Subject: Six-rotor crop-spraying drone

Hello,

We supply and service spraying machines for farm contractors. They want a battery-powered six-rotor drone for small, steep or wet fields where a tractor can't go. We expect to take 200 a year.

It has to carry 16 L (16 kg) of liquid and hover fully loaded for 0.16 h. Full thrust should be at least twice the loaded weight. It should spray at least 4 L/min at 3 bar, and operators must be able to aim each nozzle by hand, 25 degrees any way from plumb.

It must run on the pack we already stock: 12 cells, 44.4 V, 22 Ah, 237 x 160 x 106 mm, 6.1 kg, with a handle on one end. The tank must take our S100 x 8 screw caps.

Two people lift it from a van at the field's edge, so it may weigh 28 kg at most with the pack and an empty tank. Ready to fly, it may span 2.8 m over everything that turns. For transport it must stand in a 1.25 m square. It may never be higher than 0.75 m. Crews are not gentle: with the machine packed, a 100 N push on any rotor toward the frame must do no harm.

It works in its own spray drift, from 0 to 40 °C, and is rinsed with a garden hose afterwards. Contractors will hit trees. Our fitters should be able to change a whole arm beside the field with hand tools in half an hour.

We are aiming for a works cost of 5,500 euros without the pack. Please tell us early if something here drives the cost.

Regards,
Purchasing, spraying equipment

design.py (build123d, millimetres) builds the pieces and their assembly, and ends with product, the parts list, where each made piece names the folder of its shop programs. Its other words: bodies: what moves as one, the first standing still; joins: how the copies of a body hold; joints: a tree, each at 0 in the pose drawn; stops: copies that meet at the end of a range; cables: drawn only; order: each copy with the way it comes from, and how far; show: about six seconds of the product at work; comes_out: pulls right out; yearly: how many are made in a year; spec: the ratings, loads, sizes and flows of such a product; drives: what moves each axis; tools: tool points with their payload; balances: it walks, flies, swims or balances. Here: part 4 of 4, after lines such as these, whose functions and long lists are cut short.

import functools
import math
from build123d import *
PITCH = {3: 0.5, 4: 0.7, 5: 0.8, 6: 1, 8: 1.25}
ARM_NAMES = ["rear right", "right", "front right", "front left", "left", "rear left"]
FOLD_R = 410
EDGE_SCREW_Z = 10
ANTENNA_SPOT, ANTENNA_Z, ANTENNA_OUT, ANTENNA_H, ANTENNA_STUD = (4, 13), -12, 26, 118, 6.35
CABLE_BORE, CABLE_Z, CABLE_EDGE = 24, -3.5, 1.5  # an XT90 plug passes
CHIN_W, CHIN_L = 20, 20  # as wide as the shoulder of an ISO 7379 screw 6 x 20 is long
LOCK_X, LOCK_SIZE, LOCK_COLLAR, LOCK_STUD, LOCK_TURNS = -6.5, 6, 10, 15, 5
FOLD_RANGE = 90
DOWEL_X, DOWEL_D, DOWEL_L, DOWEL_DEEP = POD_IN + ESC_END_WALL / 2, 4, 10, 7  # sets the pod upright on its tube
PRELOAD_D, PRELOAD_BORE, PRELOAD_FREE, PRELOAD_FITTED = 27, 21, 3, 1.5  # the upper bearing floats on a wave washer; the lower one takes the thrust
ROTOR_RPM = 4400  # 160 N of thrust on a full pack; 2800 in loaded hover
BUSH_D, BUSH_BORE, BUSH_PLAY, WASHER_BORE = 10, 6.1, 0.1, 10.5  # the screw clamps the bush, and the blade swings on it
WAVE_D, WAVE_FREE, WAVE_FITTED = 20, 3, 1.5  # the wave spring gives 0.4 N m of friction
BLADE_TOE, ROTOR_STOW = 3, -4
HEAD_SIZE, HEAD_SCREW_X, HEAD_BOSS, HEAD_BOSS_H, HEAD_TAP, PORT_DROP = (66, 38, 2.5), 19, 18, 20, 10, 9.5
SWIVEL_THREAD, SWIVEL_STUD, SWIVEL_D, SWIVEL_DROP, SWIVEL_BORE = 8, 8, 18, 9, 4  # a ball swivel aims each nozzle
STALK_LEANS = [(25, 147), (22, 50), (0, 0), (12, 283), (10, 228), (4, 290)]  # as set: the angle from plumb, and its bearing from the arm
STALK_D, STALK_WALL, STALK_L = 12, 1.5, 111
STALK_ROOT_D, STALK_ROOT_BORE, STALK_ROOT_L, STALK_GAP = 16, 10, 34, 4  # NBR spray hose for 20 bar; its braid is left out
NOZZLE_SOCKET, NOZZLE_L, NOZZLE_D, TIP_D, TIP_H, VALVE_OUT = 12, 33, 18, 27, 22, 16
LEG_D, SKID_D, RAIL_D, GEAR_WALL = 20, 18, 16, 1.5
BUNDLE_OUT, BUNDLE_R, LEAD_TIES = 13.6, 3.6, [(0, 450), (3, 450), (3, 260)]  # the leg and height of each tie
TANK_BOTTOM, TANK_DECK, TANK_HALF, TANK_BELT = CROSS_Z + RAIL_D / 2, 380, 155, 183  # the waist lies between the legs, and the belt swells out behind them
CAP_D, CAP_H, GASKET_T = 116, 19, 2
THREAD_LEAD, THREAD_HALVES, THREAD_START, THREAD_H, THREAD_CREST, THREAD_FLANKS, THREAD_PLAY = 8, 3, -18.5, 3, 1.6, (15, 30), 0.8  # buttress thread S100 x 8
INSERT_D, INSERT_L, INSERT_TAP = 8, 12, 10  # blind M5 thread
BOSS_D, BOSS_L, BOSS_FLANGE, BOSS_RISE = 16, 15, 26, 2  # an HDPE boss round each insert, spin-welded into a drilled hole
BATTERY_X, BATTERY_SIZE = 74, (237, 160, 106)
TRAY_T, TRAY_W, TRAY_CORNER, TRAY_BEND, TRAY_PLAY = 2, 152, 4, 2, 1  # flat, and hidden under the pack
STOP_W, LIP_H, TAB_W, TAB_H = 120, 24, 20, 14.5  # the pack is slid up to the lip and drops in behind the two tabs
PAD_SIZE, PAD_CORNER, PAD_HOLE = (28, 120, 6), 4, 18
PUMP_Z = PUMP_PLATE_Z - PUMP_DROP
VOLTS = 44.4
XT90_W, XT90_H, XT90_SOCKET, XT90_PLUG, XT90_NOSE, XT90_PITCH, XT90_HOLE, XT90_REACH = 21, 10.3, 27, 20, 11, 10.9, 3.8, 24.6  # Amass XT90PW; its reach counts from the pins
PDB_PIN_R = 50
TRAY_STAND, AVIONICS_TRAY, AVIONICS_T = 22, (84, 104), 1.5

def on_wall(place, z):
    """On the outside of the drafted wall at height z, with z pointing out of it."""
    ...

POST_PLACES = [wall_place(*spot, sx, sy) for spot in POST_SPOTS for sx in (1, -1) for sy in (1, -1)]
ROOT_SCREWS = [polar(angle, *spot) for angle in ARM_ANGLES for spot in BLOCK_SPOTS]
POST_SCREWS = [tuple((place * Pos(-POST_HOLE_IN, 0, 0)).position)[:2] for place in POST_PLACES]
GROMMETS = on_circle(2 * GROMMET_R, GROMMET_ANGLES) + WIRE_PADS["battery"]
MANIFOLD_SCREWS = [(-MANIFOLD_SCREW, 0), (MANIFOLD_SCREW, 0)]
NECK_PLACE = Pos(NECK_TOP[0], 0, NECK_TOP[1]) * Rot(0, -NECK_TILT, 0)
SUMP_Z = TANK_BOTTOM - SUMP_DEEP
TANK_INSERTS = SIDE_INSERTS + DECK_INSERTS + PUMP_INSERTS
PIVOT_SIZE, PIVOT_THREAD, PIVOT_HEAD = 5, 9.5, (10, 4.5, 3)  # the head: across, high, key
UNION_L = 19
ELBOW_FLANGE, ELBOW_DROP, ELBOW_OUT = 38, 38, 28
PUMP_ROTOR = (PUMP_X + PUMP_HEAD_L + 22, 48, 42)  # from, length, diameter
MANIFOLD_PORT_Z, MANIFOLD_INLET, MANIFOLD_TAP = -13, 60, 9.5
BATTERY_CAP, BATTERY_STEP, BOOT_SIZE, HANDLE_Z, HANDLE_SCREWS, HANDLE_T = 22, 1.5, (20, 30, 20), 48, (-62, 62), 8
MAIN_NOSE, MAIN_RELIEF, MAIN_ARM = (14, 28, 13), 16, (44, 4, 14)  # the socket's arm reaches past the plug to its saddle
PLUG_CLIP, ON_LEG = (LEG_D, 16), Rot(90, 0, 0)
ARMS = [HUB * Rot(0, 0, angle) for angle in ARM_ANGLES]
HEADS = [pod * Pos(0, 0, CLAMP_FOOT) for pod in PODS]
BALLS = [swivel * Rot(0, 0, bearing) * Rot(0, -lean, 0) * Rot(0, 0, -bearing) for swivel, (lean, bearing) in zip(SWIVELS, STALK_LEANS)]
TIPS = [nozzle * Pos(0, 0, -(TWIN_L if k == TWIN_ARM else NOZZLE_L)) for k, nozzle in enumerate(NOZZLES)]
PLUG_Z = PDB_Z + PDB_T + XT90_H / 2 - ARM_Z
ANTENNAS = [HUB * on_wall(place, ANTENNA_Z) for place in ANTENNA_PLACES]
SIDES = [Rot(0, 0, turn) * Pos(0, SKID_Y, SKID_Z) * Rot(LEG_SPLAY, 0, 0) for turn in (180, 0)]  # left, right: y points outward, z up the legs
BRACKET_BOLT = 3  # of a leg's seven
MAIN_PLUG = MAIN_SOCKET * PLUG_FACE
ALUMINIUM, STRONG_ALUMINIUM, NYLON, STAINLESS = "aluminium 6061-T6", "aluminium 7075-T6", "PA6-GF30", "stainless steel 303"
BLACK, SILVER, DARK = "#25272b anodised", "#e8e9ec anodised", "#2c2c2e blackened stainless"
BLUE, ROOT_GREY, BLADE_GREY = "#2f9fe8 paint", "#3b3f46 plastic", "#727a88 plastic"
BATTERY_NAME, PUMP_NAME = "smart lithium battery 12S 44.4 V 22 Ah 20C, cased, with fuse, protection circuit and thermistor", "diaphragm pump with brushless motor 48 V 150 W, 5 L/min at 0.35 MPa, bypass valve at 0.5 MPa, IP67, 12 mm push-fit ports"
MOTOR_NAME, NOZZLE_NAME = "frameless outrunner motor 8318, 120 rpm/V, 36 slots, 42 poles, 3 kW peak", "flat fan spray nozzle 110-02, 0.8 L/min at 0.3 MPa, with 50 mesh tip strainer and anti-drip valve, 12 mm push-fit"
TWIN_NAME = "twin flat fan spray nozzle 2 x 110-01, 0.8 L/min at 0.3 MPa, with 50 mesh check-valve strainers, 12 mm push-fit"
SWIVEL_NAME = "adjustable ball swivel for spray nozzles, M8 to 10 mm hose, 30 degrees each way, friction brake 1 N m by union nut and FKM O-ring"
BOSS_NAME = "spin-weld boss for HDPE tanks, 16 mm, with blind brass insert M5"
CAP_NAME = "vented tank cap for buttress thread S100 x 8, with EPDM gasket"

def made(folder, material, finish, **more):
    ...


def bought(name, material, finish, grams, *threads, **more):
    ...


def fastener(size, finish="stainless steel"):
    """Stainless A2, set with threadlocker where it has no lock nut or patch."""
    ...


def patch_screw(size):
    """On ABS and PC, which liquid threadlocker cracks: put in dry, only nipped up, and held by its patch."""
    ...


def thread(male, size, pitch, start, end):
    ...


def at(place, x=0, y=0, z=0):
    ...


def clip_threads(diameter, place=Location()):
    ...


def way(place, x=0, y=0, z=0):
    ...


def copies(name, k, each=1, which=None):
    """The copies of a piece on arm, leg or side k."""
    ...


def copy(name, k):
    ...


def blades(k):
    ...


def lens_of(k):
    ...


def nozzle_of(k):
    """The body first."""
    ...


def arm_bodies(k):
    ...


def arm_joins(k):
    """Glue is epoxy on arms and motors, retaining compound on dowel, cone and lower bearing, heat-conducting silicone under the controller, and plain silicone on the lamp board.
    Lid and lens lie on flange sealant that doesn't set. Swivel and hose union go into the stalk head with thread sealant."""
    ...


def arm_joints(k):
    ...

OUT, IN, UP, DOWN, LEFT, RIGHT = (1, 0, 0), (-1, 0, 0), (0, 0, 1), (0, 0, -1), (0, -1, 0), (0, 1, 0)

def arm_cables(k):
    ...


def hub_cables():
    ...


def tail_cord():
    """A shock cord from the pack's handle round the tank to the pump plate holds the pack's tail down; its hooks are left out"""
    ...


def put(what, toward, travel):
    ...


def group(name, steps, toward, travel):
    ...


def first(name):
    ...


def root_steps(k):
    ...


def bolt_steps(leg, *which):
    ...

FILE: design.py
def side_steps(n):
    side, legs = SIDES[n], (2 * n, 2 * n + 1)
    up, outward, inward, ends = way(side, z=1), way(side, y=1), way(side, y=-1), [way(side, x=s) for s in (-1, 1)]
    skid = [first(copy("Skid", n)), *(put(copy(piece, k), end, travel) for piece, travel in (("Skid tee", 200), ("Skid cap", 15)) for k, end in zip(legs, ends))]
    rail = [first(copy("Side rail", n)), *(put(copy("Rail tee", k), end, 35) for k, end in zip(legs, ends))]
    return [
        *skid, *(step for k in legs for step in bolt_steps(k, 0)), put(copies("Leg", n, 2), up, 40), *(step for k in legs for step in bolt_steps(k, 1)),
        put(copies("Left cross clamp", n, 2), ends[0], 20), put(copies("Right cross clamp", n, 2), ends[1], 20), *(step for k in legs for step in bolt_steps(k, 4)),
        *group(f"side rail {n + 1}", rail, up, 240), *(step for k in legs for step in bolt_steps(k, 2)),
        put(copies("Tank bracket", n, 2), inward, 20), *(step for k in legs for step in bolt_steps(k, BRACKET_BOLT)),
        *([] if n else [put("Main socket-1", outward, 15), put("Plug cap-1", inward, 15), put(copies("Cap screw", 0, 2), inward, 12)]), put(copies("Leg seat", n, 2), up, 40), *(step for k in legs for step in bolt_steps(k, 6)),
    ]


def tank_steps():
    neck = way(NECK_PLACE, z=1)
    return [
        first("Tank-1"), *(put([copy("Weld boss", i), copy("Tank insert", i)], way(place, z=1), BOSS_L) for i, place in enumerate(TANK_INSERTS)),
        put("Outlet elbow-1", DOWN, 20),
        put("Strainer-1", neck, 75), {**put(["Filler cap-1", "Cap gasket-1"], neck, CAP_H), "lead": THREAD_LEAD, "at": at(NECK_PLACE)},
        put("Pump plate-1", DOWN, 20), put(copies("Tank washer", 4, 2), DOWN, 10), put(copies("Pump plate screw", 0, 2), DOWN, 15),
        put("Battery tray-1", UP, 20), put(copies("Tank washer", 1, 4), UP, 10), put(copies("Tray screw", 0, 4), UP, 12), put(copies("Battery pad", 0, 2), UP, 20),
    ]


def gear_steps():
    return [
        *side_steps(0), put(copies("Cross tube", 0, 2), RIGHT, 40), *(step for k in (0, 1) for step in bolt_steps(k, 5)),
        put("Height radar-1", DOWN, 15), put("Radar cap-1", UP, 12), put(copies("Cap screw", 1, 2), UP, 12),
        put("Suction filter-1", DOWN, 15), put("Filter cap-1", UP, 12), put(copies("Cap screw", 2, 2), UP, 12),
        {"group": "tank", "steps": tank_steps()}, {"put": ["@tank"], "path": [[0, 20, 0], [0, 0, 15], [0, 60, 0], [0, 0, 300]]}, put(copies("Tank washer", 0, 2), LEFT, 5), put(copies("Tank screw", 0, 2), LEFT, 14),
        *group("right side", side_steps(1), RIGHT, 60), *(step for k in (2, 3) for step in bolt_steps(k, 5)), put(copies("Tank washer", 1, 2), RIGHT, 5), put(copies("Tank screw", 1, 2), RIGHT, 14),
        put(["Pump-1", "Pump rotor-1"], DOWN, 30), put(copies("Pump screw", 0, 4), DOWN, 12), put("Flow meter-1", DOWN, 20), put(copies("Meter screw", 0, 2), DOWN, 10),
    ]


def arm_steps(k):
    name, out, back, across, aim = ARM_NAMES[k], way(ARMS[k], 1), way(ARMS[k], -1), way(ARMS[k], y=1), way(BALLS[k], z=-1)
    rings = [[copies(f"Bearing {ring} ring", k, 2)[i] for ring in ("outer", "inner")] for i in range(2)]
    upper_spacer, lower_spacer = copies("Bearing spacer", k, 2)
    bell = [first(copy("Motor bell", k)), put(copy("Motor shaft", k), UP, 40), put(copy("Magnet ring", k), DOWN, 10), put(upper_spacer, DOWN, 35)]
    motor = [
        first(copy("Motor base", k)), put(rings[1], DOWN, 15), put(lower_spacer, UP, 20), put(copy("Preload washer", k), UP, 12), put(rings[0], UP, 12), put(copy("Stator", k), UP, 25),
        *group(f"{name} bell", bell, UP, 35), put(copy("Shaft retainer", k), DOWN, 10), put(copy("Retainer screw", k), DOWN, 15),
    ]
    pod = [
        first(copy("Pod housing", k)), put(copy("Pod dowel", k), DOWN, 10), put(copy("Motor controller", k), UP, 22),
        *group(f"{name} lid", [first(copy("Pod lid", k)), put(copy("Phase grommet", k), UP, 5)], UP, 10), put(copies("Lid screw", k, 2), UP, 10),
        *group(f"{name} motor", motor, UP, 10), put(copies("Base screw", k, 4), DOWN, 15), put(copies("Phase plug", k, 3), out, 48),
    ]
    outer = [
        first(copy("Arm tube", k)), put(copy("Outer hinge", k), back, 45), put(copy("Tube pin", 4 * k + 2), UP, 10), put(copy("Tube pin", 4 * k + 3), DOWN, 10),
        *group(f"{name} pod", pod, UP, 30), *group(f"{name} lamp", [first(lens_of(k)), put(copy("Lamp board", k), back, 10)], out, 15), put(copies("Lens screw", k, 2), out, 10),
        put(copy("Pod clamp", k), DOWN, 25), put(copies("Clamp screw", k, 4), DOWN, 22), put(copy("Stalk head", k), DOWN, 10), put(copies("Stalk screw", k, 2), DOWN, 12),
        put(copy("Hose union", k), back, 8), put([copy("Swivel socket", k), copy("Swivel ball", k)], DOWN, 12),
        put(copy("Stalk root", k), aim, 18), put(copy("Stalk", k), aim, 20), put(copies("Stalk clamp", k, 2), aim, STALK_L + STALK_ROOT_L), put(nozzle_of(k), aim, 15),
    ]
    return [
        {"put": copies("Root tie", k), "in_place": "tied"},
        {"put": [copy("Power plug", k)], "path": [[v * (XT90_NOSE + 1) for v in out], [0, 0, CABLE_Z - PLUG_Z], [v * (FOLD_R - PDB_PIN_R) for v in out]]},  # fed through the root on the arm's leads
        *group(f"{name} arm", outer, out, 30), put(copy("Pivot bolt", k), [-v for v in across], 40), put(copy("Pivot nut", k), across, 10),
        *group(f"{name} lever", [first(copy("Lock lever", k)), put(copy("Lock cone", k), DOWN, LOCK_STUD + 2)], UP, LOCK_STUD + 2),
        {"put": copies("Hose tie", k, 2), "in_place": "tied"},
    ]


def every(name, count):
    return copies(name, 0, count)


PLATE_SCREWS = len(ROOT_SCREWS + POST_SCREWS)
ORDER = [
    first("Lower plate-1"), *(step for k in range(6) for step in root_steps(k)), put(every("Hub post", 8), UP, 50), put(every("Lower plate screw", PLATE_SCREWS), DOWN, 10),
    put(every("Grommet", len(GROMMETS)), UP, 10), put("Manifold-1", DOWN, 10), put(every("Manifold screw", 2), UP, 12),
    put("Skirt-1", DOWN, 35), *(put(copy("Skirt screw", i), way(on_wall(place, -EDGE_SCREW_Z), z=1), 10) for i, place in enumerate(POST_PLACES)),
    *(step for i, place in enumerate(ANTENNAS) for step in (put(copy("Antenna", i), way(place, z=1), 12), put(copy("Antenna nut", i), way(place, z=-1), 8))),
    put(every("Board spacer", 4), UP, 10), *group("board", [first("Distribution board-1"), put(every("Power socket", 6), UP, 10), put([*every("Arm fuse", 6), "Pump fuse-1", "Module fuse-1"], UP, 10)], UP, 50),
    put(every("Tray standoff", 4), UP, 30), put(every("Board screw", 4), DOWN, 22),
    *group("landing gear", gear_steps(), DOWN, 40), put(every("Seat screw", 16), UP, 10),
    put("Avionics tray-1", UP, 20), put(every("Avionics screw", 4), UP, 10), put("Upper plate-1", UP, 20), put(every("Upper plate screw", PLATE_SCREWS), UP, 10), put("Canopy seal-1", UP, 10),
    put(every("Adhesive pad", 4), UP, 20), put(["Flight controller-1", "Power module-1", "Receiver-1"], UP, 20),
    *(step for k in range(6) for step in arm_steps(k)),
    put("Canopy-1", UP, 45), *(put(copy("Canopy screw", i), way(on_wall(place, EDGE_SCREW_Z), z=1), 10) for i, place in enumerate(POST_PLACES)), put("Satellite puck-1", UP, 20),
    {"put": every("Lead tie", len(LEAD_TIES)), "in_place": "tied"},
    {"put": ["Battery-1", "Battery handle-1", *every("Handle screw", 2), "Battery lead boot-1"], "path": [[0, 0, TAB_H - TRAY_T - PAD_SIZE[2] + 1], [260, 0, 0]]},
    {"put": ["Battery strap-1"], "in_place": "threaded"}, put("Main plug-1", way(MAIN_PLUG, -1), MAIN_NOSE[0] + 2),
    put(every("Propeller hub", 6), UP, 10), put(every("Propeller screw", 24), UP, 25), put(every("Blade bush", 12), UP, 15),
    put([c for k in range(6) for c in copies("Friction washer", k, 4, (0, 1))], UP, 15),
    put([blades(k)[1 - k % 2] for k in range(6)], UP, 30), put([blades(k)[k % 2] for k in range(6)], UP, 30), put([c for k in range(6) for c in copies("Friction washer", k, 4, (2, 3))], UP, 10),
    put(every("Wave spring", 12), UP, 10), put(every("Propeller strap", 6), UP, 10), put(every("Blade screw", 12), UP, 28), *(put(copy("Blade holder", k), way(ARMS[k], y=1), 130) for k in range(6)),
]


def on_all(joint, value):
    return {f"{name} {joint}": value for name in ARM_NAMES}


SPREAD = 90 + BLADE_TOE
PLUMB = {f"{name} swivel.turn": lean for name, (lean, _) in zip(ARM_NAMES, STALK_LEANS)}  # so the stalks fold in between the legs

product = {
    "name": "Six-rotor crop-spraying drone",
    "yearly": 200,
    "pieces": {
        "Lower plate": made("lower_plate", STRONG_ALUMINIUM, BLACK),
        "Upper plate": made("upper_plate", STRONG_ALUMINIUM, BLACK),
        "Canopy": made("canopy", "ABS", BLUE),
        "Skirt": made("skirt", "ABS", "#1f5fc8 paint"),
        "Hub post": made("hub_post", ALUMINIUM, "aluminium"),
        "Arm root": made("arm_root", "ABS", ROOT_GREY),
        "Root spar": made("root_spar", ALUMINIUM, BLACK),
        "Root block": made("root_block", ALUMINIUM, BLACK),
        "Distribution board": made("distribution_board", "FR4", "black"),
        "Avionics tray": made("avionics_tray", ALUMINIUM, BLACK),
        "Inner hinge": made("inner_hinge", STRONG_ALUMINIUM, BLACK),
        "Outer hinge": made("outer_hinge", STRONG_ALUMINIUM, BLACK),
        "Lock cone": made("lock_cone", STAINLESS, "stainless steel"),
        "Arm tube": made("arm_tube", ALUMINIUM, BLACK),
        "Pod housing": made("pod_housing", ALUMINIUM, SILVER),
        "Pod clamp": made("pod_clamp", ALUMINIUM, SILVER),
        "Pod lid": made("pod_lid", ALUMINIUM, SILVER),
        "Red lens": made("lamp_lens", "PC", "#ff8a8a plastic"),
        "Blue lens": made("lamp_lens", "PC", "#a9b4ff plastic"),
        "Green lens": made("lamp_lens", "PC", "#b4f5c8 plastic"),
        "Lamp board": made("lamp_board", "FR4", "white"),
        "Motor base": made("motor_base", ALUMINIUM, SILVER),
        "Motor bell": made("motor_bell", ALUMINIUM, SILVER),
        "Motor shaft": made("motor_shaft", "stainless steel 420", "stainless steel"),
        "Bearing spacer": made("bearing_spacer", STAINLESS, "stainless steel"),
        "Propeller hub": made("propeller_hub", STRONG_ALUMINIUM, SILVER),
        "Propeller strap": made("propeller_strap", STRONG_ALUMINIUM, SILVER),
        "Blade bush": made("blade_bush", STAINLESS, "stainless steel"),
        "Blade CCW": made("blade_ccw", NYLON, BLADE_GREY),
        "Blade CW": made("blade_cw", NYLON, BLADE_GREY),
        "Blade holder": made("blade_holder", "foam", "#2b2c2e foam"),
        "Stalk head": made("stalk_head", ALUMINIUM, SILVER),
        "Stalk root": made("stalk_root", "rubber NBR", "black rubber"),
        "Stalk": made("stalk", ALUMINIUM, BLACK),
        "Leg seat": made("leg_seat", ALUMINIUM, BLACK),
        "Leg": made("leg", ALUMINIUM, BLACK),
        "Skid": made("skid", ALUMINIUM, BLACK),
        "Side rail": made("side_rail", ALUMINIUM, BLACK),
        "Cross tube": made("cross_tube", ALUMINIUM, BLACK),
        "Skid tee": made("skid_tee", NYLON, "black plastic"),
        "Rail tee": made("rail_tee", NYLON, "black plastic"),
        "Right cross clamp": made("right_cross_clamp", NYLON, "black plastic"),
        "Left cross clamp": made("left_cross_clamp", NYLON, "black plastic"),
        "Tank bracket": made("tank_bracket", "aluminium 5052-H32", BLACK),
        "Tank": made("tank", "HDPE", "#f1f0f2 plastic"),
        "Battery tray": made("battery_tray", "aluminium 5052-H32", SILVER),
        "Battery pad": made("battery_pad", "foam", "black foam"),
        "Pump plate": made("pump_plate", ALUMINIUM, BLACK),
        **{name: patch_screw("ISO7380 M3x8") for name in ("Canopy screw", "Skirt screw", "Lens screw")},
        **{name: fastener("ISO7380 M3x8") for name in ("Avionics screw", "Lid screw", "Stalk screw", "Meter screw")},
        **{name: fastener("ISO7380 M4x8") for name in ("Lower plate screw", "Upper plate screw", "Seat screw")},
        **{name: fastener("ISO7380 M5x10") for name in ("Retainer screw", "Tray screw")},  # the retainer carries no drive torque
        "Board screw": fastener("ISO7380 M3x20"),
        "Cap screw": patch_screw("ISO7380 M3x10"),
        **{name: fastener("ISO7380 M4x10") for name in ("Pump screw", "Manifold screw")},
        **{name: fastener("ISO7380 M5x12") for name in ("Tank screw", "Pump plate screw")},
        "Blade screw": fastener("ISO7380 M6x25"),
        "Block screw": fastener("ISO7380 M4x6", DARK),
        "Tube pin": bought("spring pin ISO 8752 4 x 4", "stainless spring steel 301", DARK, 0.25),
        "Gear bolt": fastener("ISO7380 M4x35", DARK),
        "Bracket bolt": fastener("ISO7380 M4x40", DARK),
        "Gear nut": fastener("ISO10511 M4", DARK),
        "Pivot bolt": bought("shoulder screw ISO 7379 6 x 20, M5, class 12.9, black zinc flake", "alloy steel 42CrMo4", "blackened steel", 8.2, thread(True, PIVOT_SIZE, PITCH[PIVOT_SIZE], (0, 0, -CHIN_W), (0, 0, -CHIN_W - PIVOT_THREAD))),
        "Pivot nut": fastener(f"ISO10511 M{PIVOT_SIZE}", DARK),
        "Clamp screw": fastener("ISO4762 M4x20", DARK),
        "Base screw": fastener("ISO4762 M4x12"),
        "Propeller screw": fastener("ISO4762 M3x20"),
        "Pod dowel": fastener(f"ISO2338 {DOWEL_D}x{DOWEL_L}"),
        "Weld boss": bought(BOSS_NAME, "HDPE", "#f1f0f2 plastic", 3),
        "Tank insert": bought(BOSS_NAME, "brass", "brass", 3.4, thread(False, 5, PITCH[5], (0, 0, 0), (0, 0, -INSERT_TAP))),
        "Bearing outer ring": {"bought": "BEARING 6001"},  # sealed both sides; balls and seals are left out
        "Bearing inner ring": {"bought": "BEARING 6001"},
        "Preload washer": bought(f"wave washer for ball bearings {PRELOAD_BORE} x {PRELOAD_D}, free length {PRELOAD_FREE}, 60 N at {PRELOAD_FITTED}", "stainless steel 304", "stainless steel", 0.6),
        "Tray standoff": bought("hexagon standoff M3 x 22", "PA6", "black plastic", 0.6, thread(False, 3, PITCH[3], (0, 0, 0), (0, 0, TRAY_STAND))),
        "Board spacer": bought("round spacer 6 x 3.2 x 8", "PA6", "white plastic", 0.2),
        **{name: bought("thick washer DIN 7349 M5", "stainless steel 304", "stainless steel", 2.4) for name in ("Shaft retainer", "Tank washer")},
        "Friction washer": bought("nylon washer 10.5 x 24 x 1", "PA6", "white plastic", 0.4),
        "Wave spring": bought(f"crest-to-crest wave spring {WASHER_BORE} x {WAVE_D}, free length {WAVE_FREE}, 120 N at {WAVE_FITTED}", "stainless steel 304", "stainless steel", 1),
        "Canopy seal": bought("EPDM sponge strip 3 x 3", "foam", "black rubber", 3),
        "Grommet": bought("rubber grommet for a 20 mm hole", "rubber", "black rubber", 1.5),
        "Phase grommet": bought("rubber grommet for a 12 mm hole", "rubber", "black rubber", 0.4),
        "Adhesive pad": bought("double-sided foam pad 30 x 40 x 2", "foam", "grey foam", 1),
        "Antenna": bought("2.4 GHz stick antenna with right-angle SMA bulkhead", "ABS", "black plastic", 14, thread(True, ANTENNA_STUD, 0.7, (0, 0, 0), (0, 0, -9))),
        "Antenna nut": bought("SMA bulkhead nut 1/4-36", "brass", "brass", 0.5, thread(False, ANTENNA_STUD, 0.7, (0, 0, 0), (0, 0, 2))),
        "Power socket": bought("XT90PW board socket 90 A", "PA6", "yellow plastic", 9),
        "Power plug": bought("XT90 cable plug 90 A", "PA6", "yellow plastic", 7),
        "Arm fuse": bought("surface-mount fuse 100 A, 75 V DC", "FR4", "white", 1.2),
        "Pump fuse": bought("surface-mount fuse 10 A, 75 V DC", "FR4", "white", 0.2),
        "Module fuse": bought("surface-mount fuse 3 A, 75 V DC", "FR4", "white", 0.2),
        "Phase plug": bought("sleeved 4 mm bullet plug 80 A", "brass", "black plastic", 1.5),
        "Main socket": bought("anti-spark socket 250 A, 500 A peak, on a 20 mm tube saddle", "PA6", "#b9bbc0 plastic", 50, *clip_threads(LEG_D, ON_LEG)),
        "Main plug": bought("anti-spark cable plug 250 A, 500 A peak", "PA6", "#74767b plastic", 40),
        "Plug cap": bought("saddle cap for 20 mm tube", "PA6", "black plastic", 3),
        "Flight controller": bought("crop-spraying flight controller 5 V 5 W with gyroscopes, accelerometers and barometer", "aluminium", "aluminium", 87),
        "Power module": bought("power module 12S to 5 V 3 A with voltage sensing", "aluminium", "black plastic", 41),
        "Receiver": bought("2.4 GHz radio receiver 5 V 1 W", "ABS", "black plastic", 17),
        "Satellite puck": bought("satellite receiver with compass 5 V 1 W", "ABS", "white plastic", 45),
        "Height radar": bought("24 GHz height radar 5 V 2 W on a 16 mm tube saddle", "ABS", "#77777b plastic", 92, *clip_threads(RAIL_D)),
        **{name: bought("saddle cap for 16 mm tube", "PA6", "black plastic", 3) for name in ("Radar cap", "Filter cap")},
        "Lock lever": bought("clamping lever M6 x 15, 40 long, steel stud of class 8.8 with nylon locking patch", "zinc", "#2c2d30 paint", 14, thread(True, LOCK_SIZE, PITCH[LOCK_SIZE], (0, 0, 0), (0, 0, -LOCK_STUD))),
        "Motor controller": bought(f"potted FOC motor controller 12S 80 A, 100 A peak, speed limit set to {ROTOR_RPM} rpm, with 4 mm phase sockets and 12 V lamp output", "aluminium", "black plastic", 80),
        "Stator": bought(MOTOR_NAME, "copper", "copper", 330),
        "Magnet ring": bought(MOTOR_NAME, "steel", "#1d1e22 paint", 140),
        "Hose union": bought("push-fit union M5 to 6 mm hose", "acetal (POM)", "black plastic", 4, thread(True, 5, PITCH[5], (0, 0, 0), (0, 0, -4.5))),
        **{name: bought("cable tie 3.6 mm", "PA6", "black plastic", 0.5, flexible=True) for name in ("Hose tie", "Root tie")},
        "Swivel socket": bought(SWIVEL_NAME, "stainless steel 304", DARK, 13, thread(True, SWIVEL_THREAD, PITCH[SWIVEL_THREAD], (0, 0, SWIVEL_DROP), (0, 0, SWIVEL_DROP + SWIVEL_STUD))),
        "Swivel ball": bought(SWIVEL_NAME, "stainless steel 304", DARK, 19),
        "Lead tie": bought("cable tie 3.6 mm", "PA6", "black plastic", 0.3, flexible=True),
        "Stalk clamp": bought("stepless ear clamp 14.5 to 17 mm, 7 wide", "stainless steel 304", DARK, 2),
        "Nozzle body": bought(NOZZLE_NAME, "acetal (POM)", "black plastic", 13),
        "Valve cap": bought(NOZZLE_NAME, "acetal (POM)", "black plastic", 4),
        "Nozzle tip": bought(NOZZLE_NAME, "acetal (POM)", "#12b886 plastic", 5),
        "Twin nozzle body": bought(TWIN_NAME, "acetal (POM)", "black plastic", 20),
        "Twin nozzle tip": bought(TWIN_NAME, "acetal (POM)", "#12b886 plastic", 5),
        "Manifold": bought("push-fit manifold, 8 mm to six 6 mm hoses", "acetal (POM)", "black plastic", 35, *(thread(False, 4, PITCH[4], (x, y, 0), (x, y, -MANIFOLD_TAP)) for x, y in MANIFOLD_SCREWS)),
        "Skid cap": bought("rubber ferrule for 18 mm tube", "rubber", "black rubber", 4),
        "Filler cap": bought(CAP_NAME, "PP", "#2a2a2d plastic", 65),
        "Cap gasket": bought(CAP_NAME, "rubber EPDM", "black rubber", 3),
        "Strainer": bought("filler strainer basket 68 mm, 20 mesh", "PP", "white plastic", 25),
        "Outlet elbow": bought("spin-weld tank outlet with 12 mm push-fit elbow", "HDPE", "black plastic", 20),
        "Pump": bought(PUMP_NAME, "PA6", "black plastic", 298),
        "Pump rotor": bought(PUMP_NAME, "steel", "steel", 90),
        "Flow meter": bought("turbine flow meter 5 V, 0.3 to 10 L/min, 12 and 8 mm push-fit ports", "acetal (POM)", "black plastic", 50),
        "Suction filter": bought("bowl filter, 50 mesh, 12 mm push-fit ports, on a 16 mm tube saddle", "PP", "black plastic", 50, *clip_threads(RAIL_D)),
        "Battery": bought(BATTERY_NAME, "aluminium", "#a3a5a9 paint", 6020, *(thread(False, 4, PITCH[4], (BATTERY_SIZE[0] / 2, y, HANDLE_Z), (BATTERY_SIZE[0] / 2 - 8, y, HANDLE_Z)) for y in HANDLE_SCREWS)),
        "Battery handle": bought(BATTERY_NAME, "rubber", "black rubber", 50),
        "Handle screw": bought(BATTERY_NAME, "stainless steel 304", "stainless steel", 2, thread(True, 4, PITCH[4], (0, 0, 0), (0, 0, -14))),
        "Battery lead boot": bought(BATTERY_NAME, "rubber", "black rubber", 30),
        "Battery strap": bought("hook-and-loop strap 25 mm", "fabric", "black fabric", 16, flexible=True),
    },
    "bodies": {"frame": ["Lower plate-1"], **{name: parts for k in range(6) for name, parts in arm_bodies(k).items()}, "pump rotor": ["Pump rotor-1"], "filler cap": ["Filler cap-1", "Cap gasket-1"]},
    "joins": [
        *(join for k in range(6) for join in arm_joins(k)),
        ["Canopy seal-1", "Upper plate-1", "glue"],
        *([fuse, "Distribution board-1", "solder"] for fuse in (*every("Arm fuse", 6), "Pump fuse-1", "Module fuse-1")),
        *([half, "Cross tube-2", "clamp"] for half in ("Height radar-1", "Radar cap-1")), *([half, "Leg-1", "clamp"] for half in ("Main socket-1", "Plug cap-1")),
        *([half, "Cross tube-1", "clamp"] for half in ("Suction filter-1", "Filter cap-1")),
        ["Main plug-1", "Main socket-1", "press"],  # plugged in, and held by its spring contacts
        *([copy("Lead tie", i), copy("Leg", leg), "tie"] for i, (leg, z) in enumerate(LEAD_TIES)),
        *([pad, part, "glue"] for pad, parts in zip(every("Adhesive pad", 4), (("Avionics tray-1", "Flight controller-1"), ("Upper plate-1", "Power module-1"), ("Upper plate-1", "Receiver-1"), ("Arm root-2", "Satellite puck-1"))) for part in parts),
        *([grommet, "Lower plate-1", "snap"] for grommet in every("Grommet", len(GROMMETS))),
        *([fitting, "Tank-1", "weld"] for fitting in ("Outlet elbow-1", *every("Weld boss", len(TANK_INSERTS)))),  # spin-welded
        ["Strainer-1", "Tank-1", "rests"],  # and the shut cap lies on its rim
        *([copy("Skid cap", i), copy("Skid", i // 2), "press"] for i in range(4)),
        *([pad, "Battery tray-1", "glue"] for pad in every("Battery pad", 2)),
        *(["Battery strap-1", part, "tie"] for part in ("Battery-1", "Battery tray-1")),  # buckled, and closed by hook and loop
    ],
    "joints": [
        *(joint for k in range(6) for joint in arm_joints(k)),
        {"name": "pump", "type": "hinge", "on": "frame", "moves": "pump rotor", "at": [PUMP_ROTOR[0], 0, PUMP_Z], "axis": [1, 0, 0]},
        {"name": "filler", "type": "screw", "on": "frame", "moves": "filler cap", "at": at(NECK_PLACE), "axis": way(NECK_PLACE, z=1), "pitch": THREAD_LEAD, "range": [0, 1080], "comes_out": True},
    ],
    "stops": [
        *({"joint": f"{name} fold", "at": end, "between": [copy("Outer hinge", k), copy("Inner hinge", k)]} for k, name in enumerate(ARM_NAMES) for end in (0, FOLD_RANGE)),
        *({"joint": f"{name} blade {i + 1}", "at": end, "between": [blades(k)[i], copy("Propeller hub", k)]} for k, name in enumerate(ARM_NAMES) for i in range(2) for end in (0, 2 * SPREAD)),
    ],
    "drives": [
        *({"joint": f"{name} rotor", "by": [copy("Stator", k), copy("Magnet ring", k)], "rated": 3.4, "peak": 6, "speed": 6 * ROTOR_RPM, "brake": False} for k, name in enumerate(ARM_NAMES)),
        {"joint": "pump", "by": ["Pump-1", "Pump rotor-1"], "rated": 0.2, "peak": 0.4, "speed": 21000, "brake": False},
    ],
    "tools": [{"on": "Tank-1", "at": [0, 0, (TANK_BOTTOM + TANK_DECK) / 2], "payload_kg": 16}],
    "balances": True,
    # Supply rails
    #   44.4 V, 110 A in loaded hover and 430 A for seconds at full throttle: battery, lead, anti-spark plug (the isolator, which cuts every drive), a 4 AWG wire a pole, distribution board with a fuse for each feed.
    #   12 V, 60 mA: each motor controller to its lamp board.    5 V, 3 A: power module to flight controller, receiver and sensors.
    # Loads and inputs
    #   Six motors: an 80 A controller in each pod, fed by a 10 AWG pair from an XT90 socket (18 A in hover; 71 A at full throttle, 2765 W at 88 %); three 12 AWG phase leads on bullet plugs;
    #   a pulse lead from the flight controller. Each pair is twisted, so that the compass sees no field of it, and runs in a braided sleeve stiff enough to push itself back through the fold.
    #   No brakes, no encoders. The sleeve, the twist beyond the root and the plugs of the signal leads are left out
    #   Pump, 3 A: its own driver, fed by the red and black pair down the rear left leg, with a pulse lead beside it.
    #   Height radar, flow meter and satellite puck: one lead each to the flight controller.    Receiver: one lead, and a coaxial lead to each antenna; its disarm command stops motors and pump.
    # Liquid: filler basket, outlet, 12 mm hose, 50 mesh filter, pump, flow meter, 8 mm hose, manifold, a 6 mm hose under each arm, swivel, stalk, nozzle.
    "cables": [*(cable for k in range(6) for cable in arm_cables(k)), *hub_cables(), tail_cord()],
    "order": ORDER,
    "show": [
        {"move": {**on_all("lock", 360 * LOCK_TURNS), **PLUMB}, "seconds": 0.4},
        {"move": on_all("fold", FOLD_RANGE), "seconds": 0.9},
        {"move": on_all("fold", 0), "seconds": 0.9},
        {"move": on_all("lock", 0), "seconds": 0.4},
        {"move": on_all("holder", 130), "seconds": 0.5},
        {"move": {**on_all("blade 1", SPREAD), **on_all("blade 2", SPREAD)}, "seconds": 0.8},
        {"light": True, "seconds": 0.2},
        {"move": {**on_all("rotor", 1800), "pump": 1800}, "seconds": 2.5, "steady": True},
    ],
    "spec": {
        "grams": 21800,
        "volts": VOLTS,
        "run_hours": 0.16,  # loaded hover
        "flows": [
            {"of": "water", "bar": 0, "in": at(NECK_PLACE, z=-20), "out": [0, 3 - ELBOW_OUT, SUMP_Z - ELBOW_DROP], "bore": 8},
            *({"of": "water", "bar": 3.5, "in": at(head, 3 - HEAD_BOSS / 2 - UNION_L, 0, -PORT_DROP), "out": at(tip, z=3 - TIP_H / 2), "bore": 1.5} for head, tip in zip(HEADS, TIPS)),
        ],
        "loads": [*({"on": copy("Propeller hub", k), "newtons": 160, "way": [0, 0, 1]} for k in range(6)), {"on": "Tank-1", "newtons": 160, "way": [0, 0, -1]},
                  {"joint": "left fold", "newton_metres": 44}],  # a hand's 100 N on a hanging pod
    },
}
